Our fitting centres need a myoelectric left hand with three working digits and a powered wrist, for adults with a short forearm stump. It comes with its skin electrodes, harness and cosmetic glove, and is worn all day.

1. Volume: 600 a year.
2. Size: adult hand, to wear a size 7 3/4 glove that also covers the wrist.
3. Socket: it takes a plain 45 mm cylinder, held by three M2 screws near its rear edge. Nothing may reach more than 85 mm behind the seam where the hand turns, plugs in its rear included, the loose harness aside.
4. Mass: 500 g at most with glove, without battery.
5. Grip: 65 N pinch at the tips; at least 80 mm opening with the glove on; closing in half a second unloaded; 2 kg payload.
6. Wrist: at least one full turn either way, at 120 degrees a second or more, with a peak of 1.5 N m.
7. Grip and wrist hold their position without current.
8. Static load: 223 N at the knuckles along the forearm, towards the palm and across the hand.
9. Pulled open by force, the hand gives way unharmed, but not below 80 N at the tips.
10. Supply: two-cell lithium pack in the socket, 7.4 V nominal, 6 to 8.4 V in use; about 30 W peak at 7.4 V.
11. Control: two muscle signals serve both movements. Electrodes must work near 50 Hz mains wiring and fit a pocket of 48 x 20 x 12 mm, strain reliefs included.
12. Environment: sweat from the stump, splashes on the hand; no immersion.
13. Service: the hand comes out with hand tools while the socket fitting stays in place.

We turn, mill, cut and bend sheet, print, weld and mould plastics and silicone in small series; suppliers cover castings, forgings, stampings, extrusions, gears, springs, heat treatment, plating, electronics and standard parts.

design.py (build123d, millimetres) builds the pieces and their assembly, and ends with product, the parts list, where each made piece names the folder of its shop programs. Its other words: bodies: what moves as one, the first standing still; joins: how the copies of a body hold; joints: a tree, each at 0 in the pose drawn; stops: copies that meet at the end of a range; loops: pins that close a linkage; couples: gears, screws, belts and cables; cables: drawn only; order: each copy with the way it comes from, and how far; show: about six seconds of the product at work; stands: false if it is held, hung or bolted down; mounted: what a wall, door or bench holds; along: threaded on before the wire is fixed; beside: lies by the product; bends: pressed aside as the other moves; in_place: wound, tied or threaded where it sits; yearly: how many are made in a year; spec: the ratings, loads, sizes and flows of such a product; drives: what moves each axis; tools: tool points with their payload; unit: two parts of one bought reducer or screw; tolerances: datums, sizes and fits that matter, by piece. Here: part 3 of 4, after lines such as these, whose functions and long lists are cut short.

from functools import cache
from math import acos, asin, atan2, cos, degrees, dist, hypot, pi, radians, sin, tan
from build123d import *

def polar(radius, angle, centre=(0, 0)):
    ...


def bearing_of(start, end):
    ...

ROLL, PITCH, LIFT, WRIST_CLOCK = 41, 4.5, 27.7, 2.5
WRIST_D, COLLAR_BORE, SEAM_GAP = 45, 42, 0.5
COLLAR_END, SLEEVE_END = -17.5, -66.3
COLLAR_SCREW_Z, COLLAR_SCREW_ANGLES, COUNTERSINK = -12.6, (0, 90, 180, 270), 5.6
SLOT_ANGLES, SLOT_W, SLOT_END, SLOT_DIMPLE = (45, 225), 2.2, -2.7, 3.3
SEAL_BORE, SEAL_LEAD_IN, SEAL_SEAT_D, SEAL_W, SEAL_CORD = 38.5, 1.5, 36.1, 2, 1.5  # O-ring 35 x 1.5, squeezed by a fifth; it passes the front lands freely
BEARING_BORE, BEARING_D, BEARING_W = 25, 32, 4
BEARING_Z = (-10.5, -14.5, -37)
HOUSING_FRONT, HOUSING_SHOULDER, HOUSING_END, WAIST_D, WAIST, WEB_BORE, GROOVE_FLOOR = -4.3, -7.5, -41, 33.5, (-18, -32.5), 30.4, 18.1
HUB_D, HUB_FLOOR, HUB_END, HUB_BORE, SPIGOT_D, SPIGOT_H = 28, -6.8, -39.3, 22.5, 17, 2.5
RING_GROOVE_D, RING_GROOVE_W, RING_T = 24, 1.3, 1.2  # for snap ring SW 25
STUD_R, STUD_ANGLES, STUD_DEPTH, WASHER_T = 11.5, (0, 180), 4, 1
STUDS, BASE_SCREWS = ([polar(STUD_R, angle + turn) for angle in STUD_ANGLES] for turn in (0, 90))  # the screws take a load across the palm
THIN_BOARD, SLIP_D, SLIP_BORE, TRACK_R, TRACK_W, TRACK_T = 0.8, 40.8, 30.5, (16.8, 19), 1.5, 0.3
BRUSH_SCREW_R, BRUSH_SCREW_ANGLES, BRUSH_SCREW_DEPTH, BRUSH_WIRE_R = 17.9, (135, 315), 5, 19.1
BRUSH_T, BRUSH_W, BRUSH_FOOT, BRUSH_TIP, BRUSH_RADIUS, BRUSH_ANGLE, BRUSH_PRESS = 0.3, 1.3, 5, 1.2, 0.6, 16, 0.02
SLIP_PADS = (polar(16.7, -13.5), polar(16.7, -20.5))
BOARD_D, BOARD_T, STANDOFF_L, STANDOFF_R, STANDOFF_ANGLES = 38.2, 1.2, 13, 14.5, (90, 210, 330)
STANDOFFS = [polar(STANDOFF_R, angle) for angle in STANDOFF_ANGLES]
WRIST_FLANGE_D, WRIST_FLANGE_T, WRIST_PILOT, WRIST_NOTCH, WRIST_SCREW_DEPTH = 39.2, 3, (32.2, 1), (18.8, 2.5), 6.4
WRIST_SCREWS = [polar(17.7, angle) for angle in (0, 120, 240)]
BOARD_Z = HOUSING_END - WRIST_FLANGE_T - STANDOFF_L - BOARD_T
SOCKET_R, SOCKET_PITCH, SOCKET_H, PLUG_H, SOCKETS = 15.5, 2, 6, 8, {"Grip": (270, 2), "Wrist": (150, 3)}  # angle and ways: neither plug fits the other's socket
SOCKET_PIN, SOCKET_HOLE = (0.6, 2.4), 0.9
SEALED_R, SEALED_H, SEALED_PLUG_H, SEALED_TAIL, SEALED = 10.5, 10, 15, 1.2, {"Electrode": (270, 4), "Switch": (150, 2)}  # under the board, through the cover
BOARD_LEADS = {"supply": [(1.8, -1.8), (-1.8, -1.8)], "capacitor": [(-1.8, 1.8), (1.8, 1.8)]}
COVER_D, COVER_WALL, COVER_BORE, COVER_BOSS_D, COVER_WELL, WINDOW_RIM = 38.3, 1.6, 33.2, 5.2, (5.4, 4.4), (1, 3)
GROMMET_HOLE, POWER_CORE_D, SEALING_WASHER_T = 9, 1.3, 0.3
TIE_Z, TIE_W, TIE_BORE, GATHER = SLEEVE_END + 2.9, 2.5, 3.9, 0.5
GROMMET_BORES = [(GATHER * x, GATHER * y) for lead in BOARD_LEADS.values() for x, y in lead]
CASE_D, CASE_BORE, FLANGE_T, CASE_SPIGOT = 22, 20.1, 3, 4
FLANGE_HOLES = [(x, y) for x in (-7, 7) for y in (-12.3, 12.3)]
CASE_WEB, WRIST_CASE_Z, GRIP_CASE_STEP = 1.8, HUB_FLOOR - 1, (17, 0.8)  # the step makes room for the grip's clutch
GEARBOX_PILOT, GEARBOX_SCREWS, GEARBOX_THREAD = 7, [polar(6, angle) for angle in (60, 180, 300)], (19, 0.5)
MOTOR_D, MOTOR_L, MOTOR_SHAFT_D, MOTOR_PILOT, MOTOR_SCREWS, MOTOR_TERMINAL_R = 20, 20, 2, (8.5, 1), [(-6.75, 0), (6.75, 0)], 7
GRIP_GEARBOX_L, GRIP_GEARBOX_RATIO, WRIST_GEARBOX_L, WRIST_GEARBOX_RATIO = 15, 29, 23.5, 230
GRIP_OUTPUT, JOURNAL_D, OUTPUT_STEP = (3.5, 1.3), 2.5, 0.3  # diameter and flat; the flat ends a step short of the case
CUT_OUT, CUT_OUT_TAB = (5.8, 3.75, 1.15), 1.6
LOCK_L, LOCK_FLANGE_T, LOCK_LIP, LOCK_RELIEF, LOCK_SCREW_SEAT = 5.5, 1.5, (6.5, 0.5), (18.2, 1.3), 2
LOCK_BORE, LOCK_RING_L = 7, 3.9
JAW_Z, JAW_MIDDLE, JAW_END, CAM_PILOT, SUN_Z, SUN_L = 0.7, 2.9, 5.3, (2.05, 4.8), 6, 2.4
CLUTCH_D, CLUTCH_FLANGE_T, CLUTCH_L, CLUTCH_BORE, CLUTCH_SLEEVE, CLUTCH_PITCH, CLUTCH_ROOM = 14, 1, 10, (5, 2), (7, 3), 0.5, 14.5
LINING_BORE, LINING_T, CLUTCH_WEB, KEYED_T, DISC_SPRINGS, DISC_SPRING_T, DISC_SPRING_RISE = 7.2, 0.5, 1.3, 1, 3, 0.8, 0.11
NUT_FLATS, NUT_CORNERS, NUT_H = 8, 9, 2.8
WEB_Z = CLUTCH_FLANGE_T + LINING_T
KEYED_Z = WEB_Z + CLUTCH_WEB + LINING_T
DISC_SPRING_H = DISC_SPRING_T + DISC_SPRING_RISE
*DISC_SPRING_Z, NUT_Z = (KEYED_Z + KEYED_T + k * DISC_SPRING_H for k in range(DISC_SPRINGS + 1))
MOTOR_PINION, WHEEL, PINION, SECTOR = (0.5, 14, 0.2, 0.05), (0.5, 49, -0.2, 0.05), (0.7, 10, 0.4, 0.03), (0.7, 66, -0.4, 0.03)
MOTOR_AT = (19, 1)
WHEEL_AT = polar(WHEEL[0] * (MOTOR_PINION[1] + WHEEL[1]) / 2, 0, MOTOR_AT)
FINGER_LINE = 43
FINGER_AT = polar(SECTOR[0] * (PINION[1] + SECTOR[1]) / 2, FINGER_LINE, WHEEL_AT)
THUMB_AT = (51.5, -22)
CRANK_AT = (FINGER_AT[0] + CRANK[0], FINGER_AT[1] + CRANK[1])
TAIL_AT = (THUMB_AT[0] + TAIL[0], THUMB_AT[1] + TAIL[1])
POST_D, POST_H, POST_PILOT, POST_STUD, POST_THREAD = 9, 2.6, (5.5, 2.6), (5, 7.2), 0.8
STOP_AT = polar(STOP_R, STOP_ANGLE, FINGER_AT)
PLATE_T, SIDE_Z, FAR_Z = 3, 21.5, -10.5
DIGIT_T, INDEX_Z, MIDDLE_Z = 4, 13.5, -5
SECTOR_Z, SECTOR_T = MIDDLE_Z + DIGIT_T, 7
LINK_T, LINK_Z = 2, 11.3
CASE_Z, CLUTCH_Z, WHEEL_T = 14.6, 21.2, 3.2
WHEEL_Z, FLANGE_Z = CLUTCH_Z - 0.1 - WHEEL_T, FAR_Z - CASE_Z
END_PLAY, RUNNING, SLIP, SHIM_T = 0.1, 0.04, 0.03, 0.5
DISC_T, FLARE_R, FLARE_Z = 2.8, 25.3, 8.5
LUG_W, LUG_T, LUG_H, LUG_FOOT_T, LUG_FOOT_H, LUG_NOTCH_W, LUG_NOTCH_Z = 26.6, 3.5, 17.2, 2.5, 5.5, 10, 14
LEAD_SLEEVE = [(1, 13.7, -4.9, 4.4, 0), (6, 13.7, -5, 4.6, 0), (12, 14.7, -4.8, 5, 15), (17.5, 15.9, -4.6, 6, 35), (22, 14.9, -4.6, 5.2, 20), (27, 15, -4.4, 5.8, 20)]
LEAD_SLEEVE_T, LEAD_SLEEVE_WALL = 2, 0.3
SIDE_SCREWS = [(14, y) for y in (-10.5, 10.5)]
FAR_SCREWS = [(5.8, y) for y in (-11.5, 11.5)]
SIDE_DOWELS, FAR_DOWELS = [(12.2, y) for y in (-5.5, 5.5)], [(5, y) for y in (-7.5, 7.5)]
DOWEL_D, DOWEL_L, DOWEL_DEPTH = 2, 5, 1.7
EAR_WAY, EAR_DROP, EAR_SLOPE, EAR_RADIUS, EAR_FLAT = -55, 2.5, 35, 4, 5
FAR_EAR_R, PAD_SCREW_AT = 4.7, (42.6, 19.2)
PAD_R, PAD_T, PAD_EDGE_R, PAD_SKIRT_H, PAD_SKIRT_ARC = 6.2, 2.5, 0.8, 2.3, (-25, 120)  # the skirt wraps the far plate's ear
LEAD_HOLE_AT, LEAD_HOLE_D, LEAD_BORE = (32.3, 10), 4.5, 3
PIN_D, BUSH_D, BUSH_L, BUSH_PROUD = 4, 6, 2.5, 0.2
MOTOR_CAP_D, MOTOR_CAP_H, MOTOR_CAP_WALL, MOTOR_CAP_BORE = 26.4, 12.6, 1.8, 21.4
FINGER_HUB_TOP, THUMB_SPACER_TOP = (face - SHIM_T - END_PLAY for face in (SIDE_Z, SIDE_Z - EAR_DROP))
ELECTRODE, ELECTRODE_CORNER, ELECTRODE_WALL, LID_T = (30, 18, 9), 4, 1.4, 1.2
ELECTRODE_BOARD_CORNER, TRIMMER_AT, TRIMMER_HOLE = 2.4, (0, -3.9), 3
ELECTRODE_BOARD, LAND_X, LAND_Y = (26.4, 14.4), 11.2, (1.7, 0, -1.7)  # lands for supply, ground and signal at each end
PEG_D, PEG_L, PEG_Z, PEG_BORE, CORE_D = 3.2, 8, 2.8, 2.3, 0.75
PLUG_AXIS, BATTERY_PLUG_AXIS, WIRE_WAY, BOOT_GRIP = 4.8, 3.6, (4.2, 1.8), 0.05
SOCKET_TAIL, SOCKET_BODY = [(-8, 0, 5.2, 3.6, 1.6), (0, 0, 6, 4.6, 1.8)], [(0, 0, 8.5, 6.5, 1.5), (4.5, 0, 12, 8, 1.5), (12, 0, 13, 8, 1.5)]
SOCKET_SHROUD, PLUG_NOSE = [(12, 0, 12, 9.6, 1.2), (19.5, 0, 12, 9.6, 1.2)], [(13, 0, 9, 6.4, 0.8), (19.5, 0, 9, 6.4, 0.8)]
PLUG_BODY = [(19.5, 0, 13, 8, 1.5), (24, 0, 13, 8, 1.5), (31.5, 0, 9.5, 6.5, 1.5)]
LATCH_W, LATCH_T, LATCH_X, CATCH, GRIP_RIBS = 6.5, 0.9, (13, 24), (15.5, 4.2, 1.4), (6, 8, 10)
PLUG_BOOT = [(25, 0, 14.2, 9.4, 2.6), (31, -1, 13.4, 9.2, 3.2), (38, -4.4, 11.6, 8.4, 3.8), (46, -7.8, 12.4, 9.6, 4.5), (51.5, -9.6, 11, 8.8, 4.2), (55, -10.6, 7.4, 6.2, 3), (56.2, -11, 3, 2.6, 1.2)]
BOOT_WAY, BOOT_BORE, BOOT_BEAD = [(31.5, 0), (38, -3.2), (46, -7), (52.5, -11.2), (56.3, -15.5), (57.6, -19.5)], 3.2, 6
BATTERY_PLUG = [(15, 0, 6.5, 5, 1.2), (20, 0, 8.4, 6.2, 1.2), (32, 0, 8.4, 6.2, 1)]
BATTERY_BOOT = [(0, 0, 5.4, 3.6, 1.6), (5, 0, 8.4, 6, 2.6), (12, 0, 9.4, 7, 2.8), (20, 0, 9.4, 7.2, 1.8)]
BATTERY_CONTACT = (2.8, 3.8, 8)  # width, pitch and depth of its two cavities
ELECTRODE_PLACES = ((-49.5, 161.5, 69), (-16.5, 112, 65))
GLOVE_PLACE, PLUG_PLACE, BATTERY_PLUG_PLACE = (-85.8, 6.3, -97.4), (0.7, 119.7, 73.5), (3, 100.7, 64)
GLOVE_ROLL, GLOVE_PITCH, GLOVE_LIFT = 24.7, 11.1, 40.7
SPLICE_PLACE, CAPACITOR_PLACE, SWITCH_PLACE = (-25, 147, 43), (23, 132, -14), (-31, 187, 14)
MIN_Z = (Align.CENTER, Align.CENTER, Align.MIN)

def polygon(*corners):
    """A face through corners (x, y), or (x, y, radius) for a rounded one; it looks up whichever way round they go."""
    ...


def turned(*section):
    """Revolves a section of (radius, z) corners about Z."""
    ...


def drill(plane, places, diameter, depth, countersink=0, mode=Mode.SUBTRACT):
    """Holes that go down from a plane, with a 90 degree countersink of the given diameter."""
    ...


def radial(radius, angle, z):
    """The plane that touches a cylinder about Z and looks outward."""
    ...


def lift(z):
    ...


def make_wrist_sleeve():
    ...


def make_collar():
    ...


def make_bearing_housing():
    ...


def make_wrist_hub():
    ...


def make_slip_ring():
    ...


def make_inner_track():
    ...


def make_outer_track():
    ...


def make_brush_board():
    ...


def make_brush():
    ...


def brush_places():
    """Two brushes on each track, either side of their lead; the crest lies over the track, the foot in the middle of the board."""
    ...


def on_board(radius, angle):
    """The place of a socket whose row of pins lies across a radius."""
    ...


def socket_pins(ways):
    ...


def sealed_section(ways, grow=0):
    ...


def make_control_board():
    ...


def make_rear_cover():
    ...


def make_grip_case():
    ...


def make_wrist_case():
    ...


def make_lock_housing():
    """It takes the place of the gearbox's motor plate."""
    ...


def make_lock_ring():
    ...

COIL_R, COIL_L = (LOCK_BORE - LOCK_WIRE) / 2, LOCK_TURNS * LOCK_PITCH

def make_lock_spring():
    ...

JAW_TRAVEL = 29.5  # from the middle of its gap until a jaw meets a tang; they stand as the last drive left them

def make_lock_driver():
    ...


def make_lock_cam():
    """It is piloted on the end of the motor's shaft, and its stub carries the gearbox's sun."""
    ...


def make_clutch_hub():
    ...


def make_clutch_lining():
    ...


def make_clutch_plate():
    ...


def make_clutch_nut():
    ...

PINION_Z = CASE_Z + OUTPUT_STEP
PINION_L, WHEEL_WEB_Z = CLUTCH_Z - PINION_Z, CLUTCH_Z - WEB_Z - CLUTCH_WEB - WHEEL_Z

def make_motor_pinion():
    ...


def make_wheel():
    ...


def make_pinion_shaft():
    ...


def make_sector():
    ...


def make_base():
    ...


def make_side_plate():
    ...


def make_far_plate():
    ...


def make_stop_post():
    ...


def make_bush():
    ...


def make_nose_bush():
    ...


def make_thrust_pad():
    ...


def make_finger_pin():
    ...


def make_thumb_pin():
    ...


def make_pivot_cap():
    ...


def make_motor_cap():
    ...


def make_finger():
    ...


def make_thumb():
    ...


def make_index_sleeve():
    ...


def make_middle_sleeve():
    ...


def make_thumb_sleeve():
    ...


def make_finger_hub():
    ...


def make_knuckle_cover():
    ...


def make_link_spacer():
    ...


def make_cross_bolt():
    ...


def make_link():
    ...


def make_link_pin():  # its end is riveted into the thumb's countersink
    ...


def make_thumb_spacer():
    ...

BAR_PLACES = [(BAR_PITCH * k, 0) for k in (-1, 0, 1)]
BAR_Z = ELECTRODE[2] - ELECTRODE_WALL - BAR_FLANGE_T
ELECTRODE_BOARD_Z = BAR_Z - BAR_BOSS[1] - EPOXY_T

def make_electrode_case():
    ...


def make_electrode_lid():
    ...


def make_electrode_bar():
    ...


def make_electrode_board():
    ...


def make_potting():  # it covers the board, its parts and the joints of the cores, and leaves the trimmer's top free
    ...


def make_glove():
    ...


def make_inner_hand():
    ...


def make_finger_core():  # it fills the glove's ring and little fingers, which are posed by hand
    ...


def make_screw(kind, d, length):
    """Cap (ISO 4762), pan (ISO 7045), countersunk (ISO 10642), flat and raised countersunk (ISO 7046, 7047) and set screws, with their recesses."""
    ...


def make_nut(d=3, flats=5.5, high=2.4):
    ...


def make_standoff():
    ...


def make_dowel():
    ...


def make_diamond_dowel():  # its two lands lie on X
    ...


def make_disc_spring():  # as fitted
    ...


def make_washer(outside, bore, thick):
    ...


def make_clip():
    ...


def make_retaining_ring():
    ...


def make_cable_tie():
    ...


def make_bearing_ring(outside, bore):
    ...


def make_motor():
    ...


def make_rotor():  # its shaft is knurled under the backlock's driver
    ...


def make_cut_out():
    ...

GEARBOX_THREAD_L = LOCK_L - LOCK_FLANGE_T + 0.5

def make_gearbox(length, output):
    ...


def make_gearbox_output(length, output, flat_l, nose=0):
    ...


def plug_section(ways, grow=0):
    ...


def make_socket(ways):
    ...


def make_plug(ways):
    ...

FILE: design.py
def make_sealed_socket(ways):
    with BuildPart() as socket:
        extrude(sealed_section(ways), SEALED_H)
        row = socket.part.bounding_box().min.Y
        extrude(lift(2) * plug_section(ways, 0.4), SEALED_H, mode=Mode.SUBTRACT)
        with Locations(*((x, row) for x, _ in socket_pins(ways))):  # the solder tails
            Box(SOCKET_PIN[0], 2 * SEALED_TAIL, 0.3, align=MIN_Z)
    return socket.part


def make_sealed_plug(ways):
    with BuildPart() as plug:
        extrude(lift(2) * plug_section(ways, 0.4), SEALED_H - 2)
        extrude(lift(SEALED_H) * sealed_section(ways), SEALED_PLUG_H - SEALED_H)
        drill(lift(SEALED_PLUG_H), socket_pins(ways), 1.8, 4)
    return plug.part


def make_grommet(hole, wall, bore, places=((0, 0),)):
    r, lip = hole / 2, hole / 2 + 0.7
    with BuildPart() as grommet:
        turned((0, -1.2), (lip, -1.2, 0.6), (lip, 0), (r, 0), (r, wall), (lip, wall), (lip, wall + 1.2, 0.6), (0, wall + 1.2))
        drill(lift(wall + 1.2), places, bore, wall + 2.4)
    return grommet.part


def make_o_ring():  # stretched on its seat
    with BuildPart() as o_ring:
        Torus((SEAL_SEAT_D + SEAL_CORD) / 2, SEAL_CORD / 2)
    return o_ring.part


def lead_sleeve_place(x, y, z, width, twist):
    return Pos(x, y, z) * Rot(twist, 0, 0)


def make_lead_sleeve():
    with BuildPart() as sleeve:
        for wall, mode in ((0, Mode.ADD), (LEAD_SLEEVE_WALL, Mode.SUBTRACT)):
            for row in LEAD_SLEEVE:
                with BuildSketch(Plane(lead_sleeve_place(*row) * Plane.YZ.location)):
                    SlotOverall(row[3] - 2 * wall, LEAD_SLEEVE_T - 2 * wall, rotation=90)
            loft(mode=mode)
    return sleeve.part


def make_peg(blind=False):
    with BuildPart() as peg:
        turned((0, 0), (PEG_D / 2, 0), (PEG_D / 2, PEG_L - 1), (PEG_D / 2 - 0.3, PEG_L), (0, PEG_L))
        if not blind:
            drill(lift(PEG_L), [(0, 0)], PEG_BORE, PEG_L)
    return peg.part


def make_trimmer_plug():
    with BuildPart() as plug:
        turned((0, 0), (TRIMMER_HOLE / 2 + 0.1, 0), (TRIMMER_HOLE / 2 + 0.1, LID_T), (TRIMMER_HOLE / 2 + 0.4, LID_T), (TRIMMER_HOLE / 2 - 0.2, LID_T + 0.8), (0, LID_T + 0.8))
    return plug.part


def housing(rows, ruled=True, less=0):
    """A body along X through rounded sections."""
    with BuildPart() as body:
        for x, y, wide, high, corner in rows:
            with BuildSketch(Plane.YZ.offset(x).shift_origin((x, y, 0))):
                RectangleRounded(wide - less, high - less, corner)
        loft(ruled=ruled)
    return body.part


def wire_way(x, length):
    with BuildSketch(Plane.YZ.offset(x), mode=Mode.PRIVATE) as section:
        SlotOverall(*WIRE_WAY)
    return extrude(section.sketch, length, mode=Mode.PRIVATE)


def make_supply_socket():
    tail, body, shroud, nose = (housing(rows) for rows in (SOCKET_TAIL, SOCKET_BODY, SOCKET_SHROUD, PLUG_NOSE))
    (at, wide, high), top = CATCH, SOCKET_SHROUD[0][3] / 2
    with BuildPart() as socket:
        add([tail, body, shroud])
        add([nose, wire_way(SOCKET_TAIL[0][0], 10)], mode=Mode.SUBTRACT)
        extrude(Plane.XZ * polygon((at - 1, top), (at + 1, top), (at - 0.6, top + high), (at - 1, top + high)), wide / 2, both=True)  # the catch
        with Locations(*((x, 0) for x in GRIP_RIBS)):
            Box(0.8, SOCKET_BODY[-1][2] + 0.6, 4)
    return socket.part

def make_supply_plug():
    body, nose, (front, root), (at, wide, _) = housing(PLUG_BODY), housing(PLUG_NOSE), LATCH_X, CATCH
    under, top = SOCKET_SHROUD[0][3] / 2 + 0.2, PLUG_BODY[0][3] / 2
    latch = polygon((front, under), (root - 2.5, under), (root - 2.5, top), (root, top), (root, under + LATCH_T, 1), (front, under + LATCH_T, 0.4))
    with BuildPart() as plug:
        add([body, nose])
        extrude(Plane.XZ * latch, LATCH_W / 2, both=True)
        with Locations((at, 0, under)):
            Box(2.4, wide + 0.4, LATCH_T, align=MIN_Z, mode=Mode.SUBTRACT)
        add(wire_way(PLUG_BODY[-1][0], -4), mode=Mode.SUBTRACT)
    return plug.part


def make_plug_boot():
    """It is shrunk over the plug's tail, and its glue stands in a bead where the lead leaves."""
    form, plug = housing(PLUG_BOOT, ruled=False), housing(PLUG_BODY, less=BOOT_GRIP)
    with BuildPart() as boot:
        add(form)
        with Locations(BOOT_WAY[-2]):
            Sphere(BOOT_BEAD / 2)
        add(plug, mode=Mode.SUBTRACT)
        with BuildLine() as lead:
            Spline((BOOT_WAY[0][0] - 2, 0), *BOOT_WAY)
        with BuildSketch(Plane(lead.line @ 0, z_dir=lead.line % 0)):
            Circle(BOOT_BORE / 2)
        sweep(mode=Mode.SUBTRACT)
    return boot.part


def make_battery_plug():
    body, (wide, pitch, depth), (face, _, _, high, _) = housing(BATTERY_PLUG), BATTERY_CONTACT, BATTERY_PLUG[-1]
    with BuildPart() as plug:
        add(body)
        with Locations((face - depth / 2, 0, high / 2)):  # the key
            Box(depth, 1.6, 2)
        with BuildSketch(Plane.YZ.offset(face)):
            with GridLocations(pitch, 1, 2, 1):
                RectangleRounded(wide, wide, 0.5)
        extrude(amount=-depth, mode=Mode.SUBTRACT)
        add(wire_way(BATTERY_PLUG[0][0], 4), mode=Mode.SUBTRACT)
    return plug.part


def make_battery_boot():
    form, plug = housing(BATTERY_BOOT, ruled=False), housing(BATTERY_PLUG, less=BOOT_GRIP)
    with BuildPart() as boot:
        add(form)
        add([plug, wire_way(0, BATTERY_BOOT[-1][0])], mode=Mode.SUBTRACT)
    return boot.part


def make_splice_sleeve(length=21, d=7.2, bore=4.4):
    """A shrunk sleeve along Z with tapered ends."""
    with BuildPart() as sleeve:
        turned((bore / 2, 0), (bore / 2 + 0.5, 0), (d / 2, 0.2 * length, 3), (d / 2, 0.8 * length, 3), (bore / 2 + 0.5, length), (bore / 2, length))
    return sleeve.part


def make_capacitor():
    with BuildPart() as capacitor:
        turned((0, 0), (5.5, 0, 0.6), (5.5, 1.4), (5.1, 2), (5.5, 2.6), (5.5, 11, 0.8), (0, 11))
    return capacitor.part


def make_switch():
    with BuildPart() as switch:
        turned((0, 0), (4, 0, 0.5), (4, 10), (3.5, 10), (3.5, 16), (2, 16), (2, 20, 0.6), (0, 20))
    return switch.part


# Placing

HAND = Pos(0, 0, LIFT) * Rot(0, 0, -90) * Rot(0, -PITCH, 0) * Rot(90 - ROLL, 0, 0)
TURRET = HAND * Location(Plane((0, 0, 0), x_dir=(0, 1, 0), z_dir=(1, 0, 0)))
WRIST = TURRET * Rot(0, 0, WRIST_CLOCK)
GRIP_DRIVE = HAND * Pos(*MOTOR_AT, CASE_Z)
WRIST_DRIVE = WRIST * Pos(0, 0, WRIST_CASE_Z)
FLIP = Rot(180, 0, 0)


def in_hand(at, z, turn=0):
    return HAND * Pos(*at, z) * Rot(0, 0, turn)


def on_table(place, z=0):
    return Pos(*place[:2], z) * Rot(0, 0, place[2])


def meshing(gear, turn, mate, line):
    """How the mate must be turned for its gaps to take the gear's teeth; line points from the gear to the mate."""
    return line + 180 - (turn - line) * gear[1] / mate[1] + 180 / mate[1]


SHAFT_TURN = meshing(SECTOR, 0, PINION, 180 + FINGER_LINE) % 36
PINION_TURN = meshing(WHEEL, SHAFT_TURN, MOTOR_PINION, 180) % (360 / MOTOR_PINION[1])
DRIVES = (GRIP_DRIVE, WRIST_DRIVE)
MOTOR_Z = [-CASE_WEB - length - LOCK_FLANGE_T for length in (GRIP_GEARBOX_L, WRIST_GEARBOX_L)]
MOTORS = [drive * Pos(0, 0, z) * Rot(0, 0, turn) for drive, z, turn in zip(DRIVES, MOTOR_Z, (0, SOCKETS["Wrist"][0]))]
CLUTCHES = (in_hand(WHEEL_AT, CLUTCH_Z, SHAFT_TURN) * FLIP, TURRET * Pos(0, 0, HUB_FLOOR))
PLUGS = {axis: WRIST * Pos(0, 0, BOARD_Z + BOARD_T) * on_board(SOCKET_R, angle) for axis, (angle, _) in SOCKETS.items()}
PLUGS |= {lead: WRIST * Pos(0, 0, BOARD_Z) * on_board(SEALED_R, angle) * FLIP for lead, (angle, _) in SEALED.items()}
MOTOR_END = MOTORS[0] * Pos(0, 0, -MOTOR_L) * FLIP
SPRING_PLACES = [Pos(0, 0, z + DISC_SPRING_H) * FLIP if k % 2 else Pos(0, 0, z) for k, z in enumerate(DISC_SPRING_Z)]
ELECTRODES = [on_table(place, 1.4) for place in ELECTRODE_PLACES]
PEGS = [electrode * Rot(0, 0, turn) * Pos(ELECTRODE[0] / 2 - ELECTRODE_WALL, 0, PEG_Z) * Rot(0, 90, 0) for electrode in ELECTRODES for turn in (0, 180)]
PIVOT_ENDS = (in_hand(FINGER_AT, SIDE_Z + PLATE_T), in_hand(FINGER_AT, FAR_Z) * FLIP, in_hand(THUMB_AT, SIDE_Z + PLATE_T - EAR_DROP))
ALONG = Rot(0, 90, 0)
GLOVE = on_table(GLOVE_PLACE, GLOVE_LIFT) * Rot(0, -GLOVE_PITCH, 0) * Rot(90 - GLOVE_ROLL, 0, 0)
SUPPLY, BATTERY = on_table(PLUG_PLACE, PLUG_AXIS), on_table(BATTERY_PLUG_PLACE, BATTERY_PLUG_AXIS)
SLEEVED_ENDS = [((14, 126.5, 10), (22.6, 130.5, 8.5)), ((13, 129.6, 10), (22.4, 134, 8.5)),
                ((-39.5, 181.5, 6.5), (-30.6, 185.6, 5)), ((-40.9, 184.6, 6.5), (-31.8, 188.8, 5))]  # at the capacitor, then at the switch

if __name__ == "__main__":
    finger, bush, clip, cap, nut, brush = make_finger(), make_bush(), make_clip(), make_pivot_cap(), make_nut(), make_brush()
    motor, rotor, lock_housing, liner = make_motor(), make_rotor(), make_lock_housing(), make_lock_ring()
    lock_spring, driver, cam, sun = make_lock_spring(), make_lock_driver(), make_lock_cam(), make_washer(5, MOTOR_SHAFT_D, SUN_L)
    clutch_hub, lining, clutch_plate, disc_spring, clutch_nut = make_clutch_hub(), make_clutch_lining(), make_clutch_plate(), make_disc_spring(), make_clutch_nut()
    raised, flat, pan, cap_screw = make_screw("raised", 3, 6), make_screw("countersunk", 2, 6), make_screw("pan", 2, 5), make_screw("cap", 2, 8)
    short, far_screw, motor_screw, stud = make_screw("countersunk", 2, 4), make_screw("pan", 3, 6), make_screw("cap", 1.6, 4), make_screw("set", 3, 12)
    outer_race, inner_race = make_bearing_ring(BEARING_D, 29), make_bearing_ring(28.9, BEARING_BORE)
    spring_washer, shim, standoff = make_washer(5.6, 3.1, WASHER_T), make_washer(8, PIN_D, SHIM_T), make_standoff()
    dowel, diamond_dowel, dowel_pairs = make_dowel(), make_diamond_dowel(), ((FAR_DOWELS, FAR_Z - DOWEL_L / 2), (SIDE_DOWELS, SIDE_Z - LUG_T))
    electrode_case, electrode_lid, electrode_board = make_electrode_case(), make_electrode_lid(), make_electrode_board()
    peg, bar, potting, trimmer_plug = make_peg(), make_electrode_bar(), make_potting(), make_trimmer_plug()
    brush_z, studs = HOUSING_FRONT + THIN_BOARD, [TURRET * Pos(*at) for at in STUDS]
    assembly = Compound(children=[
        WRIST * make_wrist_sleeve(),  # Wrist sleeve-1
        WRIST * make_collar(),  # Collar-1
        WRIST * make_bearing_housing(),  # Bearing housing-1
        *[WRIST * Location(radial(WRIST_D / 2 - 0.05, a, COLLAR_SCREW_Z)) * raised for a in COLLAR_SCREW_ANGLES],  # Collar screw
        *[WRIST * Pos(0, 0, z) * outer_race for z in BEARING_Z],  # Wrist bearing outer ring
        *[TURRET * Pos(0, 0, z) * inner_race for z in BEARING_Z],  # Wrist bearing inner ring
        TURRET * make_wrist_hub(),  # Wrist hub-1
        TURRET * Pos(0, 0, BEARING_Z[2] - (RING_GROOVE_W + RING_T) / 2) * make_retaining_ring(),  # Retaining ring-1
        *[place * Pos(0, 0, 12 - STUD_DEPTH) * stud for place in studs],  # Stud
        *[place * Pos(0, 0, DISC_T) * spring_washer for place in studs],  # Spring washer
        *[place * Pos(0, 0, DISC_T + WASHER_T) * nut for place in studs],  # Base nut
        *[TURRET * Pos(*at, DISC_T - 0.05) * make_screw("flat", 3, 6) for at in BASE_SCREWS],  # Base screw
        TURRET * Pos(0, 0, -THIN_BOARD) * make_slip_ring(),  # Slip ring-1
        TURRET * Pos(0, 0, -THIN_BOARD - TRACK_T) * make_inner_track(),  # Inner track-1
        TURRET * Pos(0, 0, -THIN_BOARD - TRACK_T) * make_outer_track(),  # Outer track-1
        WRIST * Pos(0, 0, HOUSING_FRONT) * make_brush_board(),  # Brush board-1
        *[WRIST * Pos(*foot, brush_z) * Rot(0, 0, way) * Pos(-BRUSH_FOOT / 2, 0) * brush for foot, way in brush_places()],  # Brush
        *[WRIST * Pos(*polar(BRUSH_SCREW_R, a), brush_z) * make_screw("pan", 2, 4) for a in BRUSH_SCREW_ANGLES],  # Brush board screw
        WRIST_DRIVE * make_wrist_case(),  # Wrist case-1
        *[WRIST * Pos(*at, HOUSING_END - WRIST_FLANGE_T) * FLIP * cap_screw for at in WRIST_SCREWS],  # Wrist case screw
        *[WRIST * Pos(*at, HOUSING_END - WRIST_FLANGE_T) * FLIP * standoff for at in STANDOFFS],  # Standoff
        WRIST * Pos(0, 0, BOARD_Z) * make_control_board(),  # Control board-1
        PLUGS["Grip"] * make_socket(SOCKETS["Grip"][1]),  # Grip socket-1
        PLUGS["Grip"] * make_plug(SOCKETS["Grip"][1]),  # Grip plug-1
        PLUGS["Wrist"] * make_socket(SOCKETS["Wrist"][1]),  # Wrist socket-1
        PLUGS["Wrist"] * make_plug(SOCKETS["Wrist"][1]),  # Wrist plug-1
        PLUGS["Electrode"] * make_sealed_socket(SEALED["Electrode"][1]),  # Electrode socket-1
        PLUGS["Electrode"] * make_sealed_plug(SEALED["Electrode"][1]),  # Electrode plug-1
        PLUGS["Switch"] * make_sealed_socket(SEALED["Switch"][1]),  # Switch socket-1
        PLUGS["Switch"] * make_sealed_plug(SEALED["Switch"][1]),  # Switch plug-1
        WRIST * Pos(0, 0, SLEEVE_END) * make_rear_cover(),  # Rear cover-1
        WRIST * Pos(0, 0, BOARD_Z - SEAL_W / 2) * make_o_ring(),  # Cover seal-1
        *[WRIST * Pos(*at, SLEEVE_END + COVER_WELL[1]) * FLIP * make_washer(5, 2.2, SEALING_WASHER_T) for at in STANDOFFS],  # Sealing washer
        *[WRIST * Pos(*at, SLEEVE_END + COVER_WELL[1] - SEALING_WASHER_T) * FLIP * cap_screw for at in STANDOFFS],  # Cover screw
        WRIST * Pos(0, 0, SLEEVE_END) * make_grommet(GROMMET_HOLE, COVER_WALL, POWER_CORE_D, GROMMET_BORES),  # Grommet-1
        WRIST * Pos(0, 0, TIE_Z) * Rot(0, 0, 30) * make_cable_tie(),  # Cable tie-1
        GRIP_DRIVE * make_grip_case(),  # Grip case-1
        *[GRIP_DRIVE * Pos(*at, FLANGE_Z - FLANGE_T) * FLIP * flat for at in FLANGE_HOLES],  # Flange screw
        *[place * motor for place in MOTORS],  # Motor
        *[place * rotor for place in MOTORS],  # Motor rotor
        MOTOR_END * make_cut_out(),  # Thermal cut-out-1
        *[place * lock_housing for place in MOTORS],  # Lock housing
        *[place * Pos(*at, LOCK_SCREW_SEAT) * motor_screw for place in MOTORS for at in MOTOR_SCREWS],  # Motor screw
        *[place * Pos(0, 0, LOCK_L - LOCK_LIP[1] - LOCK_RING_L) * liner for place in MOTORS],  # Lock ring
        *[place * Pos(0, 0, LOCK_L - LOCK_LIP[1] - (LOCK_RING_L + COIL_L) / 2) * lock_spring for place in MOTORS],  # Lock spring
        *[place * Rot(0, 0, 180 - JAW_TRAVEL) * driver for place in MOTORS],  # Lock driver
        *[place * Rot(0, 0, JAW_TRAVEL) * cam for place in MOTORS],  # Lock cam
        GRIP_DRIVE * Pos(0, 0, -CASE_WEB) * make_gearbox(GRIP_GEARBOX_L, GRIP_OUTPUT),  # Grip gearbox-1
        MOTORS[0] * Pos(0, 0, SUN_Z) * sun,  # Grip gearbox sun-1
        in_hand(MOTOR_AT, CASE_Z - CASE_WEB, PINION_TURN) * make_gearbox_output(GRIP_GEARBOX_L, GRIP_OUTPUT, PINION_L, SIDE_Z + PLATE_T - CLUTCH_Z),  # Grip gearbox output-1
        WRIST_DRIVE * Pos(0, 0, -CASE_WEB) * make_gearbox(WRIST_GEARBOX_L, CLUTCH_BORE),  # Wrist gearbox-1
        MOTORS[1] * Pos(0, 0, SUN_Z) * sun,  # Wrist gearbox sun-1
        TURRET * Pos(0, 0, WRIST_CASE_Z - CASE_WEB) * make_gearbox_output(WRIST_GEARBOX_L, CLUTCH_BORE, HUB_FLOOR + CLUTCH_L - WRIST_CASE_Z - OUTPUT_STEP),  # Wrist gearbox output-1
        *[drive * Pos(*at) * short for drive in DRIVES for at in GEARBOX_SCREWS],  # Gearbox screw
        *[place * clutch_hub for place in CLUTCHES],  # Clutch hub
        *[place * Pos(0, 0, z - LINING_T) * lining for place in CLUTCHES for z in (WEB_Z, KEYED_Z)],  # Clutch lining
        *[place * Pos(0, 0, KEYED_Z) * clutch_plate for place in CLUTCHES],  # Clutch plate
        *[place * level * disc_spring for place in CLUTCHES for level in SPRING_PLACES],  # Disc spring
        *[place * Pos(0, 0, NUT_Z) * clutch_nut for place in CLUTCHES],  # Clutch nut
        in_hand(MOTOR_AT, PINION_Z, PINION_TURN) * make_motor_pinion(),  # Motor pinion-1
        in_hand(WHEEL_AT, WHEEL_Z, SHAFT_TURN) * make_wheel(),  # Wheel-1
        in_hand(WHEEL_AT, 0, SHAFT_TURN) * make_pinion_shaft(),  # Pinion shaft-1
        TURRET * make_base(),  # Base-1
        in_hand((0, 0), SIDE_Z) * make_side_plate(),  # Side plate-1
        in_hand((0, 0), FAR_Z) * make_far_plate(),  # Far plate-1
        *[in_hand(at, SIDE_Z + PLATE_T - 0.05, 30) * raised for at in SIDE_SCREWS],  # Side plate screw
        *[in_hand(at, FAR_Z - LUG_T) * FLIP * far_screw for at in FAR_SCREWS],  # Far plate screw
        *[in_hand(at, z) * dowel for (at, _), z in dowel_pairs],  # Dowel
        *[in_hand(at, z) * diamond_dowel for (_, at), z in dowel_pairs],  # Diamond dowel
        *[in_hand(WHEEL_AT, z) * bush for z in (FAR_Z + PLATE_T + BUSH_PROUD - BUSH_L, SIDE_Z - BUSH_PROUD)],  # Bush
        *[in_hand(FINGER_AT, z) * bush for z in (MIDDLE_Z, FINGER_HUB_TOP - BUSH_L)],  # Bush
        in_hand(MOTOR_AT, SIDE_Z) * make_nose_bush(),  # Nose bush-1
        in_hand(STOP_AT, 0) * make_stop_post(),  # Stop post-1
        in_hand(STOP_AT, FAR_Z) * FLIP * make_washer(10, 5.3, WASHER_T),  # Stop washer-1
        in_hand(STOP_AT, FAR_Z - WASHER_T) * FLIP * make_nut(5, 8, 2.5),  # Stop nut-1
        in_hand((0, 0), FAR_Z + PLATE_T) * make_thrust_pad(),  # Thrust pad-1
        in_hand(PAD_SCREW_AT, FAR_Z + PLATE_T + PAD_T) * pan,  # Pad screw-1
        in_hand(FINGER_AT, 0) * make_finger_pin(),  # Finger pin-1
        in_hand(THUMB_AT, 0) * make_thumb_pin(),  # Thumb pin-1
        *[in_hand(at, z) * shim for at, z in ((FINGER_AT, FINGER_HUB_TOP), (THUMB_AT, THUMB_SPACER_TOP))],  # Pivot shim
        *[end * Pos(0, 0, 0.05) * clip for end in PIVOT_ENDS],  # Pivot clip
        *[end * cap for end in PIVOT_ENDS],  # Pivot cap
        in_hand(MOTOR_AT, FAR_Z - FLANGE_T - 0.8 - MOTOR_CAP_H) * make_motor_cap(),  # Motor cap-1
        in_hand(LEAD_HOLE_AT, FAR_Z) * make_grommet(LEAD_HOLE_D, PLATE_T, LEAD_BORE),  # Lead grommet-1
        HAND * make_lead_sleeve(),  # Lead sleeve-1
        *[in_hand(FINGER_AT, z) * finger for z in (INDEX_Z, MIDDLE_Z)],  # Finger
        in_hand(FINGER_AT, INDEX_Z) * make_index_sleeve(),  # Index finger sleeve-1
        in_hand(FINGER_AT, MIDDLE_Z) * make_middle_sleeve(),  # Middle finger sleeve-1
        in_hand(FINGER_AT, SECTOR_Z) * make_sector(),  # Sector-1
        in_hand(FINGER_AT, SECTOR_Z) * make_knuckle_cover(),  # Knuckle cover-1
        in_hand(FINGER_AT, 0) * make_finger_hub(),  # Finger hub-1
        in_hand(CRANK_AT, 0) * make_link_spacer(),  # Link spacer-1
        in_hand(CRANK_AT, 0) * make_cross_bolt(),  # Cross bolt-1
        in_hand(CRANK_AT, MIDDLE_Z) * FLIP * nut,  # Cross bolt nut-1
        in_hand(CRANK_AT, LINK_Z, bearing_of(CRANK_AT, TAIL_AT)) * make_link(),  # Link-1
        in_hand(TAIL_AT, 0) * make_link_pin(),  # Link pin-1
        in_hand(THUMB_AT, INDEX_Z) * make_thumb(),  # Thumb-1
        in_hand(THUMB_AT, INDEX_Z) * make_thumb_sleeve(),  # Thumb sleeve-1
        in_hand(THUMB_AT, 0) * make_thumb_spacer(),  # Thumb spacer-1
        *[place * electrode_case for place in ELECTRODES],  # Electrode case
        *[place * electrode_lid for place in ELECTRODES],  # Electrode lid
        *[place * Pos(0, 0, ELECTRODE_BOARD_Z) * FLIP * electrode_board for place in ELECTRODES],  # Electrode board
        *[place * Pos(*at, BAR_Z) * bar for place in ELECTRODES for at in BAR_PLACES],  # Electrode bar
        PEGS[0] * make_peg(blind=True),  # Blind peg-1
        *[place * peg for place in PEGS[1:]],  # Electrode peg
        *[place * potting for place in ELECTRODES],  # Potting
        *[place * Pos(TRIMMER_AT[0], -TRIMMER_AT[1]) * trimmer_plug for place in ELECTRODES],  # Trimmer plug
        SUPPLY * make_supply_socket(),  # Supply socket-1
        SUPPLY * make_supply_plug(),  # Supply plug-1
        SUPPLY * make_plug_boot(),  # Plug boot-1
        BATTERY * make_battery_plug(),  # Battery plug-1
        BATTERY * make_battery_boot(),  # Battery boot-1
        on_table(SPLICE_PLACE, 3.6) * ALONG * make_splice_sleeve(),  # Splice sleeve-1
        on_table(CAPACITOR_PLACE, 5.5) * ALONG * make_capacitor(),  # Capacitor-1
        on_table(SWITCH_PLACE, 4) * ALONG * make_switch(),  # Changeover switch-1
        *[Location(Plane(start, z_dir=Vector(end) - Vector(start))) * make_washer(2.4, 1.4, 8) for start, end in SLEEVED_ENDS],  # Lead boot
        GLOVE * make_glove(),  # Glove-1
        GLOVE * make_inner_hand(),  # Inner hand-1
        GLOVE * make_finger_core(),  # Finger core-1
    ])


def spot(place, *point):
    return list((place * Pos(*point)).position)


def way(place, *direction):
    return list(Vector(spot(place, *direction)) - place.position)


def headings(points):
    """At each of its points a cable heads mostly along the shorter of its two spans."""
    spans = [Vector(b) - Vector(a) for a, b in zip(points, points[1:])]
    return [(a / a.length**2 + b / b.length**2).normalized() for a, b in zip(spans[:1] + spans, spans + spans[-1:])]


def cable(d, finish, body, points):
    return {"d": d, "finish": finish, "through": [[body, list(point), list(heading)] for point, heading in zip(points, headings(points))]}


def flat_cable(d, starts, route, ends, finishes=None):
    """Cores that lie side by side along a route; each has its own first and last points."""
    across = [Vector(0, 0, 1).cross(heading).normalized() for heading in headings(route)]
    offsets = [0.95 * d * (k - (len(starts) - 1) / 2) for k in range(len(starts))]
    return [cable(d, finish, "forearm", [*start, *(Vector(point) + side * off for point, side in zip(route, across)), *end])
            for off, finish, start, end in zip(offsets, finishes or 3 * [GREY], starts, ends)]


CUT_OUT_END = (CUT_OUT[0] + CUT_OUT_TAB) / 2


def grip_lead(side):
    """From the slip ring, through the flat sleeve and the far plate, into the motor's cap: one to a terminal, and one to the thermal cut-out."""
    x, y, end, off = *LEAD_HOLE_AT, CASE_Z + MOTOR_Z[0] - MOTOR_L - 0.6, 0.55 * side
    return cable(1, "#d8d4c4 plastic", "palm", [
        spot(TURRET, *SLIP_PADS[side < 0]), *(spot(HAND * lead_sleeve_place(*row), 0, 0, off) for row in LEAD_SLEEVE),
        *(spot(HAND, *p) for p in ((x - 1.6, y + 1.5 + off, -4.6 + off / 2), (x, y + off, FAR_Z + 3), (x, y + off, FAR_Z - 0.5), (x + 1.2, y - 1.5 + off, FAR_Z - 4.5), (x + 3.5, 3 + off, end + 5),
                                   (x + 2.5, MOTOR_AT[1] + off, end + 1), (x - 1.6, MOTOR_AT[1] + off, end))),
        *(spot(MOTOR_END, *p, 0.6) for p in ([(CUT_OUT_END, 0)] if side > 0 else [(6, 3), (0, MOTOR_TERMINAL_R)]))])


def into_plug(axis, pin):
    return [spot(PLUGS[axis], *socket_pins(SOCKETS[axis][1])[pin], z) for z in (PLUG_H + 0.5, PLUG_H - 4)]


def brush_lead(angle, finish, pin, route):
    """From the brush board, through the collar's slot, along the housing's groove and round a loop of slack (radius, angle, z) to the grip's plug."""
    groove = [(r, angle, z) for r, z in ((BRUSH_WIRE_R, HOUSING_FRONT + THIN_BOARD), (20.2, SLOT_END + 0.2), (21.7, SLOT_END - 1.5), (21.7, -9), (21.4, -14), (18.9, -18.5),
                                         (18.9, -26), (18.9, -33), (18.9, -40), (18.8, -44))]
    return cable(1.4, finish, "forearm", [*(spot(WRIST, *polar(r, turn), z) for r, turn, z in (*groove, *route)), *into_plug("Grip", pin)])


def wrist_motor_lead(side, finish):
    route = ((10, 82, -55.3), (11.6, 70, -53.5), (11.4, 50, -50), (13, 28, -46.3), (15.2, 15, -46))
    return cable(1, finish, "forearm", [spot(MOTORS[1], 0, side * MOTOR_TERMINAL_R, -MOTOR_L - 0.6),
                                        *(spot(WRIST, *polar(r, SOCKETS["Wrist"][0] + side * turn), z) for r, turn, z in route), *into_plug("Wrist", -(side > 0))])


def from_board(lead):
    """Each core's way from its hole in the control board, through the tie that takes a pull, and out through the grommet."""
    return [[spot(WRIST, x, y, BOARD_Z), *(spot(WRIST, GATHER * x, GATHER * y, z) for z in (TIE_Z + TIE_W, TIE_Z, SLEEVE_END - 2))] for x, y in BOARD_LEADS[lead]]


def from_plug(lead, *pins):
    """Each core's way out of a sealed plug."""
    return [[spot(PLUGS[lead], *socket_pins(SEALED[lead][1])[pin], SEALED_PLUG_H + z) for z in (-4, 0.5)] for pin in pins]


def in_plug(place, *along):
    """Both cores' way along a plug's axis."""
    return [[spot(place, x, side * POWER_CORE_D / 2, 0) for x in along] for side in (-1, 1)]


def in_boots(ends):
    return [[Vector(start) + (Vector(end) - Vector(start)) * part for part in (-0.1, 0.1, 0.8, 1)] for start, end in ends]


def from_electrode(electrode, side):
    """Each core's way from its land on the electrode's board out through the strain relief."""
    return [[spot(electrode, side * (LAND_X - 1), -y, ELECTRODE_BOARD_Z - THIN_BOARD - CORE_D / 2),
             *(spot(electrode, side * x, -y / LAND_Y[0] * 0.95 * CORE_D, PEG_Z) for x in (13.4, 15, 20, 22.5))] for y in LAND_Y]


def to_splice(end, y):
    """Each core's way from one end of the splice sleeve to its joint; the joints for supply, ground and signal are staggered in that order."""
    return [[spot(SPLICE, end, y + 0.6 * k, 0.6 * k), spot(SPLICE, 10.5 + 5.5 * k, 0, 1.2 * k)] for k in (-1, 0, 1)]


def put(*copies, place=HAND, side=(0, 0, 1), travel=40):
    return {"put": list(copies), "from": way(place, *side), "travel": travel}


def many(name, *numbers):
    return [f"{name}-{number}" for number in numbers]


def clutch(k):
    return [f"Clutch hub-{k}", *many("Clutch lining", 2 * k - 1, 2 * k), f"Clutch plate-{k}", *many("Disc spring", 3 * k - 2, 3 * k - 1, 3 * k), f"Clutch nut-{k}"]


def drive_steps(k, name):
    """The backlock on its motor, the gearbox over it, and all three into their case."""
    place = DRIVES[k - 1]
    return [put(f"{name} case-1"),
            {"group": f"{name} gearmotor", "steps": [
                put(f"Motor-{k}", f"Motor rotor-{k}"), put(f"Lock driver-{k}", place=place),
                {"group": f"{name} lock", "steps": [put(f"Lock housing-{k}"), put(f"Lock ring-{k}", place=place, side=DOWN), put(f"Lock spring-{k}", place=place, side=DOWN)]},
                put(f"@{name} lock", place=place), put(*many("Motor screw", 2 * k - 1, 2 * k), place=place),
                {"group": f"{name} cam", "steps": [put(f"Lock cam-{k}"), put(f"{name} gearbox sun-1", place=place)]},
                put(f"@{name} cam", place=place), put(f"{name} gearbox-1", f"{name} gearbox output-1", place=place)]},
            put(f"@{name} gearmotor", place=place, side=DOWN, travel=70), put(*many("Gearbox screw", 3 * k - 2, 3 * k - 1, 3 * k), place=place)]

def clutch_steps(k, web):
    """The linings are bonded to the web, and the rest is stacked on the clutch's hub."""
    place, (hub, inner, outer, *stack) = CLUTCHES[k - 1], clutch(k)
    return [put(web), put(inner, place=place, side=DOWN), put(outer, place=place), put(hub, place=place, side=DOWN, travel=50), *(put(copy, place=place) for copy in stack)]


def electrode_steps(k, *pegs):
    place = ELECTRODES[k - 1]
    return [{"group": f"electrode {k}", "steps": [
        put(f"Electrode case-{k}"), put(*many("Electrode bar", 3 * k - 2, 3 * k - 1, 3 * k), place=place, side=DOWN), put(f"Electrode board-{k}", place=place, side=DOWN),
        put(*pegs, place=place, side=DOWN), {"put": [f"Potting-{k}"], "in_place": "poured"}, put(f"Electrode lid-{k}", place=place, side=DOWN),
        put(f"Trimmer plug-{k}", place=place, side=DOWN)]}, put(f"@electrode {k}", place=place)]


def made(folder, material, finish, **more):
    return {"folder": folder, "material": material, "finish": finish, **more}


def bought(name, finish, material, grams, **more):
    return {"bought": name, "finish": finish, "material": material, "grams": grams, **more}


def thread(male, d, pitch, start, end, at=(0, 0)):
    return {"male": male, "d": d, "pitch": pitch, "from": [*at, start], "to": [*at, end]}


def jig_holes(*holes):
    return [{"at": list(at), "d": d, "size": "H7", "position": 0.05} for at, d in holes]


def gearbox_threads(length):
    return [thread(False, *GEARBOX_THREAD, -length, GEARBOX_THREAD_L - length), *(thread(False, 2, 0.4, 0, -3.1, at) for at in GEARBOX_SCREWS)]


# The 42CrMo4 bar is bought quenched and tempered. Gears and bushes take a stiff grease, the backlocks a light one without solid lubricant, and the slip ring
# a contact grease; the clutches run dry. The two plates are formed in temper T4 and then aged to T6.
DOWN, AHEAD, BEHIND, TABLE = (0, 0, -1), (1, 0, 0), (-1, 0, 0), Location()
ALUMINIUM, STAINLESS, PIN_STEEL = "aluminium 6061-T6", "stainless steel 303", "stainless steel 420"
GEAR_STEEL, TOUGH_STEEL = "case-hardening steel 16MnCr5", "alloy steel 42CrMo4"
GREY, SKIN, SMOKE, WHITE, ORANGE, BROWN = "#8e908e plastic", "#96684c plastic", "#55505f clear", "#f0efe8 plastic", "#c8703c plastic", "#96645a plastic"
MOTOR_NAME = "brushed coreless DC motor 20 x 20, 7.4 V, 13000 rpm, 1.2 ohm, 0.033 N m at stall, with knurled shaft and suppression capacitor"
GRIP_GEARBOX = f"planetary gearbox 20 mm, two stages, {GRIP_GEARBOX_RATIO}:1, steel gears, 0.6 N m lasting and 0.9 momentary, without its motor plate, with a stepped shaft to order"
WRIST_GEARBOX = f"planetary gearbox 20 mm, three stages, {WRIST_GEARBOX_RATIO}:1, steel gears, 2 N m lasting and 3 momentary, without its motor plate"
MOTOR_CONNECTORS = {axis: f"wire-to-board connector, 2 mm pitch, {ways} ways, keyed, with friction lock, 4.5 A" for axis, (_, ways) in SOCKETS.items()}
SEALED_CONNECTORS = {lead: f"sealed wire-to-board connector IP67, 2 mm pitch, {ways} ways, keyed and latched, surface mount, 3 A" for lead, (_, ways) in SEALED.items()}
WRIST_BEARING, SUPPLY_CONNECTOR = "ball bearing 6705-ZZ, 25 x 32 x 4", "inline connector, 2 poles, keyed and latched, 5 A"
RAISED_SCREW = bought("ISO 7047 M3x6 raised countersunk screw, cross recess", "stainless steel", "stainless steel 304", 0.4, threads=[thread(True, 3, 0.5, -1.25, -6)])
ACROSS, FOREARM = way(HAND, 0, 0, 1), way(HAND, *AHEAD)
SPLICE, TRACKS, ELECTRODE_PEGS = on_table(SPLICE_PLACE, 3.6), ["Inner track-1", "Outer track-1"], ["Blind peg-1", *many("Electrode peg", 1, 2, 3)]

product = {
    "name": "Myoelectric prosthetic hand with powered wrist",
    "yearly": 600,
    "pieces": {
        "Wrist sleeve": made("wrist_sleeve", ALUMINIUM, "anodised aluminium"),
        "Collar": made("collar", ALUMINIUM, "polished aluminium"),
        "Bearing housing": made("bearing_housing", ALUMINIUM, "aluminium"),
        "Wrist hub": made("wrist_hub", "aluminium 7075-T6", "aluminium", threads=[thread(False, 3, 0.5, 0, -STUD_DEPTH - 1.5, at) for at in STUDS + BASE_SCREWS]),
        "Slip ring": made("slip_ring", "FR4", "green plastic"),
        "Inner track": made("inner_track", "phosphor bronze", "gold"),
        "Outer track": made("outer_track", "phosphor bronze", "gold"),
        "Brush board": made("brush_board", "FR4", "green plastic"),
        "Brush": made("brush", "phosphor bronze", "gold", flexible=True),
        "Control board": made("control_board", "FR4", "green plastic"),
        "Rear cover": made("rear_cover", "ABS", GREY),
        "Grip case": made("grip_case", ALUMINIUM, "#7b7c7a anodised aluminium"),
        "Wrist case": made("wrist_case", ALUMINIUM, "aluminium"),
        "Lock housing": made("lock_housing", ALUMINIUM, "aluminium", threads=[thread(True, *GEARBOX_THREAD, LOCK_L, LOCK_FLANGE_T + LOCK_RELIEF[1])]),
        "Lock ring": made("lock_ring", "bearing steel 100Cr6", "steel"),
        "Lock spring": made("lock_spring", "spring steel", "steel", flexible=True),
        "Lock driver": made("lock_driver", TOUGH_STEEL, "blackened steel"),
        "Lock cam": made("lock_cam", TOUGH_STEEL, "blackened steel"),
        "Clutch hub": made("clutch_hub", TOUGH_STEEL, "blackened steel", threads=[thread(True, CLUTCH_SLEEVE[0], CLUTCH_PITCH, CLUTCH_L, DISC_SPRING_Z[-1])]),
        "Clutch lining": made("clutch_lining", "phenolic laminate", "#6b4426 plastic"),
        "Clutch plate": made("clutch_plate", "spring steel", "blackened steel"),
        "Clutch nut": made("clutch_nut", "free-cutting steel 11SMnPb30", "blackened steel", threads=[thread(False, CLUTCH_SLEEVE[0], CLUTCH_PITCH, 0, NUT_H)]),
        "Motor pinion": made("motor_pinion", GEAR_STEEL, "blackened steel"),
        "Wheel": made("wheel", GEAR_STEEL, "blackened steel"),
        "Pinion shaft": made("pinion_shaft", GEAR_STEEL, "blackened steel"),
        "Sector": made("sector", GEAR_STEEL, "blackened steel"),
        "Base": made("base", ALUMINIUM, "anodised aluminium"),
        "Side plate": made("side_plate", ALUMINIUM, "anodised aluminium"),
        "Far plate": made("far_plate", ALUMINIUM, "anodised aluminium"),
        "Stop post": made("stop_post", TOUGH_STEEL, "blackened steel", threads=[thread(True, POST_STUD[0], POST_THREAD, FAR_Z + PLATE_T - POST_STUD[1], FAR_Z - 0.5)]),
        "Bush": made("bush", "phosphor bronze", "bronze"),
        "Nose bush": made("nose_bush", "nickel silver", "nickel"),
        "Thrust pad": made("thrust_pad", "acetal (POM)", "black plastic"),
        "Finger pin": made("finger_pin", PIN_STEEL, "stainless steel"),
        "Thumb pin": made("thumb_pin", PIN_STEEL, "stainless steel"),
        "Pivot cap": made("pivot_cap", "TPE", GREY),
        "Motor cap": made("motor_cap", "TPE", "#9c968e plastic"),
        "Finger": made("finger", ALUMINIUM, "anodised aluminium"),
        "Thumb": made("thumb", ALUMINIUM, "anodised aluminium"),
        "Index finger sleeve": made("index_sleeve", "silicone", SMOKE),
        "Middle finger sleeve": made("middle_sleeve", "silicone", SMOKE),
        "Thumb sleeve": made("thumb_sleeve", "silicone", SMOKE),
        "Knuckle cover": made("knuckle_cover", "ABS", "black plastic"),
        "Finger hub": made("finger_hub", STAINLESS, "stainless steel"),
        "Link spacer": made("link_spacer", "phosphor bronze", "bronze"),
        "Cross bolt": made("cross_bolt", TOUGH_STEEL, "nickel"),
        "Link": made("link", "stainless steel 304", "blackened steel"),
        "Link pin": made("link_pin", "phosphor bronze", "bronze", set=True),
        "Thumb spacer": made("thumb_spacer", "brass C360", "brass"),
        "Electrode case": made("electrode_case", "ABS", "#b48a74 plastic"),
        "Electrode lid": made("electrode_lid", "ABS", "#b48a74 plastic"),
        "Electrode bar": made("electrode_bar", "stainless steel 316", "stainless steel"),
        "Electrode board": made("electrode_board", "FR4", "green plastic"),
        "Glove": made("glove", "silicone", SKIN),
        "Inner hand": made("inner_hand", "silicone", "#b48a74 rubber"),
        "Motor": bought(MOTOR_NAME, "steel", "steel", 20, threads=[thread(False, 1.6, 0.35, 0, -2.6, at) for at in MOTOR_SCREWS]),
        "Motor rotor": bought(MOTOR_NAME, "copper", "copper", 6),
        "Thermal cut-out": bought("miniature bimetal thermal cut-out 72 C, 6 A, self-resetting, 5.8 x 3.75 x 1.15", "black plastic", "PPS-GF40", 0.1),
        "Grip gearbox": bought(GRIP_GEARBOX, "steel", "steel", 9, threads=gearbox_threads(GRIP_GEARBOX_L)),
        "Grip gearbox sun": bought(GRIP_GEARBOX, "steel", "steel", 0.3),
        "Grip gearbox output": bought(GRIP_GEARBOX, "steel", "steel", 5),
        "Wrist gearbox": bought(WRIST_GEARBOX, "steel", "steel", 14, threads=gearbox_threads(WRIST_GEARBOX_L)),
        "Wrist gearbox sun": bought(WRIST_GEARBOX, "steel", "steel", 0.3),
        "Wrist gearbox output": bought(WRIST_GEARBOX, "steel", "steel", 12),
        "Wrist bearing outer ring": bought(WRIST_BEARING, "steel", "bearing steel 100Cr6", 3.8),
        "Wrist bearing inner ring": bought(WRIST_BEARING, "steel", "bearing steel 100Cr6", 3.3),
        "Retaining ring": bought("snap ring SW 25, 1.2 thick, for a 25 mm shaft", "steel", "spring steel", 1.1, flexible=True),
        "Collar screw": RAISED_SCREW,
        "Side plate screw": RAISED_SCREW,
        "Wrist case screw": {"bought": "ISO4762 M2x8"},
        "Motor screw": {"bought": "ISO4762 M1.6x4"},
        "Gearbox screw": {"bought": "ISO10642 M2x4"},
        "Flange screw": {"bought": "ISO10642 M2x6"},
        "Brush board screw": {"bought": "ISO7045 M2x4"},
        "Pad screw": {"bought": "ISO7045 M2x5"},
        "Far plate screw": {"bought": "ISO7045 M3x6"},
        "Base screw": bought("ISO 7046 M3x6 countersunk screw, cross recess", "stainless steel", "stainless steel 304", 0.35, threads=[thread(True, 3, 0.5, -1.25, -6)]),
        "Cover screw": {"bought": "ISO4762 M2x8"},
        "Sealing washer": {"bought": "NYLON M2"},
        "Cover seal": {"bought": "ORING 35x1.5"},
        "Standoff": bought("hexagon standoff M2 x 13, male and female, 3.5 across flats", "nickel", "brass C360", 1,
                           threads=[thread(True, 2, 0.4, 0, -3), thread(False, 2, 0.4, STANDOFF_L, STANDOFF_L - 5)]),
        "Dowel": {"bought": "ISO2338 2x5"},
        "Diamond dowel": bought("diamond locating pin 1.98 x 5, straight", "steel", "stainless steel 420", 0.1),
        "Stud": {"bought": "ISO4026 M3x12"},
        "Spring washer": bought("DIN 7980 spring washer M3", "stainless steel", "stainless spring steel 301", 0.1),
        "Base nut": {"bought": "ISO4032 M3"},
        "Cross bolt nut": {"bought": "ISO4032 M3"},
        "Pivot shim": bought("DIN 988 shims 4 x 8, chosen to leave 0.1 mm of end play", "steel", "steel", 0.15),
        "Pivot clip": {"bought": "DIN6799 3.2"},
        "Stop washer": {"bought": "ISO7089 M5"},
        "Stop nut": {"bought": "ISO4035 M5"},
        "Disc spring": bought("DIN 2093 A 14 disc spring, 14 x 7.2 x 0.8, free height 1.1", "blackened steel", "spring steel", 0.7),
        **{f"{axis} {half}": bought(name, WHITE, "PA6", 0.2) for axis, name in MOTOR_CONNECTORS.items() for half in ("socket", "plug")},
        **{f"{lead} {half}": bought(name, WHITE, "PBT-GF30", 0.5) for lead, name in SEALED_CONNECTORS.items() for half in ("socket", "plug")},
        "Grommet": bought("sealing grommet for a 9 mm hole and four cores of 1.3 mm", "black rubber", "rubber EPDM", 0.3),
        "Cable tie": bought("cable tie 2.5 mm", WHITE, "PA6", 0.1),
        "Lead grommet": bought("grommet for a 4.5 mm hole", "black rubber", "rubber EPDM", 0.1),
        "Lead sleeve": bought("flat insulating sleeving 5 x 2", "#d8d4c4 plastic", "silicone", 0.1),
        "Lead boot": bought("heat-shrink sleeving 2.4 mm", "#d6c84a plastic", "HDPE", 0.03),
        "Plug boot": bought("heat-shrink boot 12 mm, lined with glue", "#dcdad4 plastic", "HDPE", 1.2),
        "Battery boot": bought("heat-shrink boot 9 mm, lined with glue", "#8e8c88 plastic", "HDPE", 0.5),
        "Splice sleeve": bought("heat-shrink splice for 4 cores", WHITE, "HDPE", 0.6),
        "Electrode peg": bought("strain relief sleeve 3.2 x 8", "black rubber", "rubber EPDM", 0.05),
        "Blind peg": bought("blanking plug 3.2 x 8", "black rubber", "rubber EPDM", 0.07),
        "Trimmer plug": bought("blanking plug for a 3 mm hole", "#b48a74 rubber", "silicone", 0.02),
        "Potting": bought("two-part epoxy potting compound", "clear", "resin", 1.5),
        "Finger core": bought("foam-covered aluminium wire, 12.5 across, cut to length and bent", SKIN, "foam", 3),
        "Supply socket": bought(SUPPLY_CONNECTOR, WHITE, "PA6", 1.4),
        "Supply plug": bought(SUPPLY_CONNECTOR, WHITE, "PA6", 1.2),
        "Battery plug": bought("battery plug, 2 poles, keyed, 7.4 V 5 A", "#c9c8c2 plastic", "PA6", 1.2),
        "Capacitor": bought("electrolytic capacitor 470 uF 16 V, 11 x 11", "black plastic", "aluminium", 1.6),
        "Changeover switch": bought("push button switch 7 mm, momentary, 30 V 0.5 A", GREY, "PA6", 2),
    },
    # A backlock's jaws have 120 degrees of lost motion at the motor (0.2 at the fingers, 0.5 at the wrist), and a clutch slips only when it is overloaded; here each turns as one
    "bodies": {
        "forearm": ["Wrist sleeve-1"],
        "palm": ["Base-1", "Wrist hub-1", *many("Wrist bearing inner ring", 1, 2, 3), "Retaining ring-1", *clutch(2),
                 "Wrist gearbox output-1", *many("Stud", 1, 2), *many("Spring washer", 1, 2), *many("Base nut", 1, 2), *many("Base screw", 1, 2), "Slip ring-1", *TRACKS, "Side plate-1", "Far plate-1",
                 *many("Side plate screw", 1, 2), *many("Far plate screw", 1, 2), *many("Dowel", 1, 2), *many("Diamond dowel", 1, 2), *many("Bush", 1, 2), "Nose bush-1",
                 "Stop post-1", "Stop washer-1", "Stop nut-1", "Thrust pad-1", "Pad screw-1",
                 "Finger pin-1", "Thumb pin-1", *many("Pivot shim", 1, 2), *many("Pivot clip", 1, 2, 3), *many("Pivot cap", 1, 2, 3), "Motor cap-1", "Lead sleeve-1", "Lead grommet-1",
                 "Grip case-1", "Motor-1", "Thermal cut-out-1", "Lock housing-1", "Lock ring-1", *many("Motor screw", 1, 2), "Grip gearbox-1", *many("Gearbox screw", 1, 2, 3), *many("Flange screw", 1, 2, 3, 4)],
        "fingers": [*many("Finger", 1, 2), "Index finger sleeve-1", "Middle finger sleeve-1", "Sector-1", "Knuckle cover-1", "Finger hub-1", *many("Bush", 3, 4),
                    "Link spacer-1", "Cross bolt-1", "Cross bolt nut-1"],
        "thumb": ["Thumb-1", "Thumb sleeve-1", "Thumb spacer-1", "Link pin-1"],
        "link": ["Link-1"],
        "wheel": ["Pinion shaft-1", "Wheel-1", *clutch(1)],
        "motor pinion": ["Motor pinion-1", "Grip gearbox output-1"],
        "grip rotor": ["Motor rotor-1", "Lock driver-1", "Lock spring-1", "Lock cam-1", "Grip gearbox sun-1"],
        "wrist rotor": ["Motor rotor-2", "Lock driver-2", "Lock spring-2", "Lock cam-2", "Wrist gearbox sun-1"],
    },
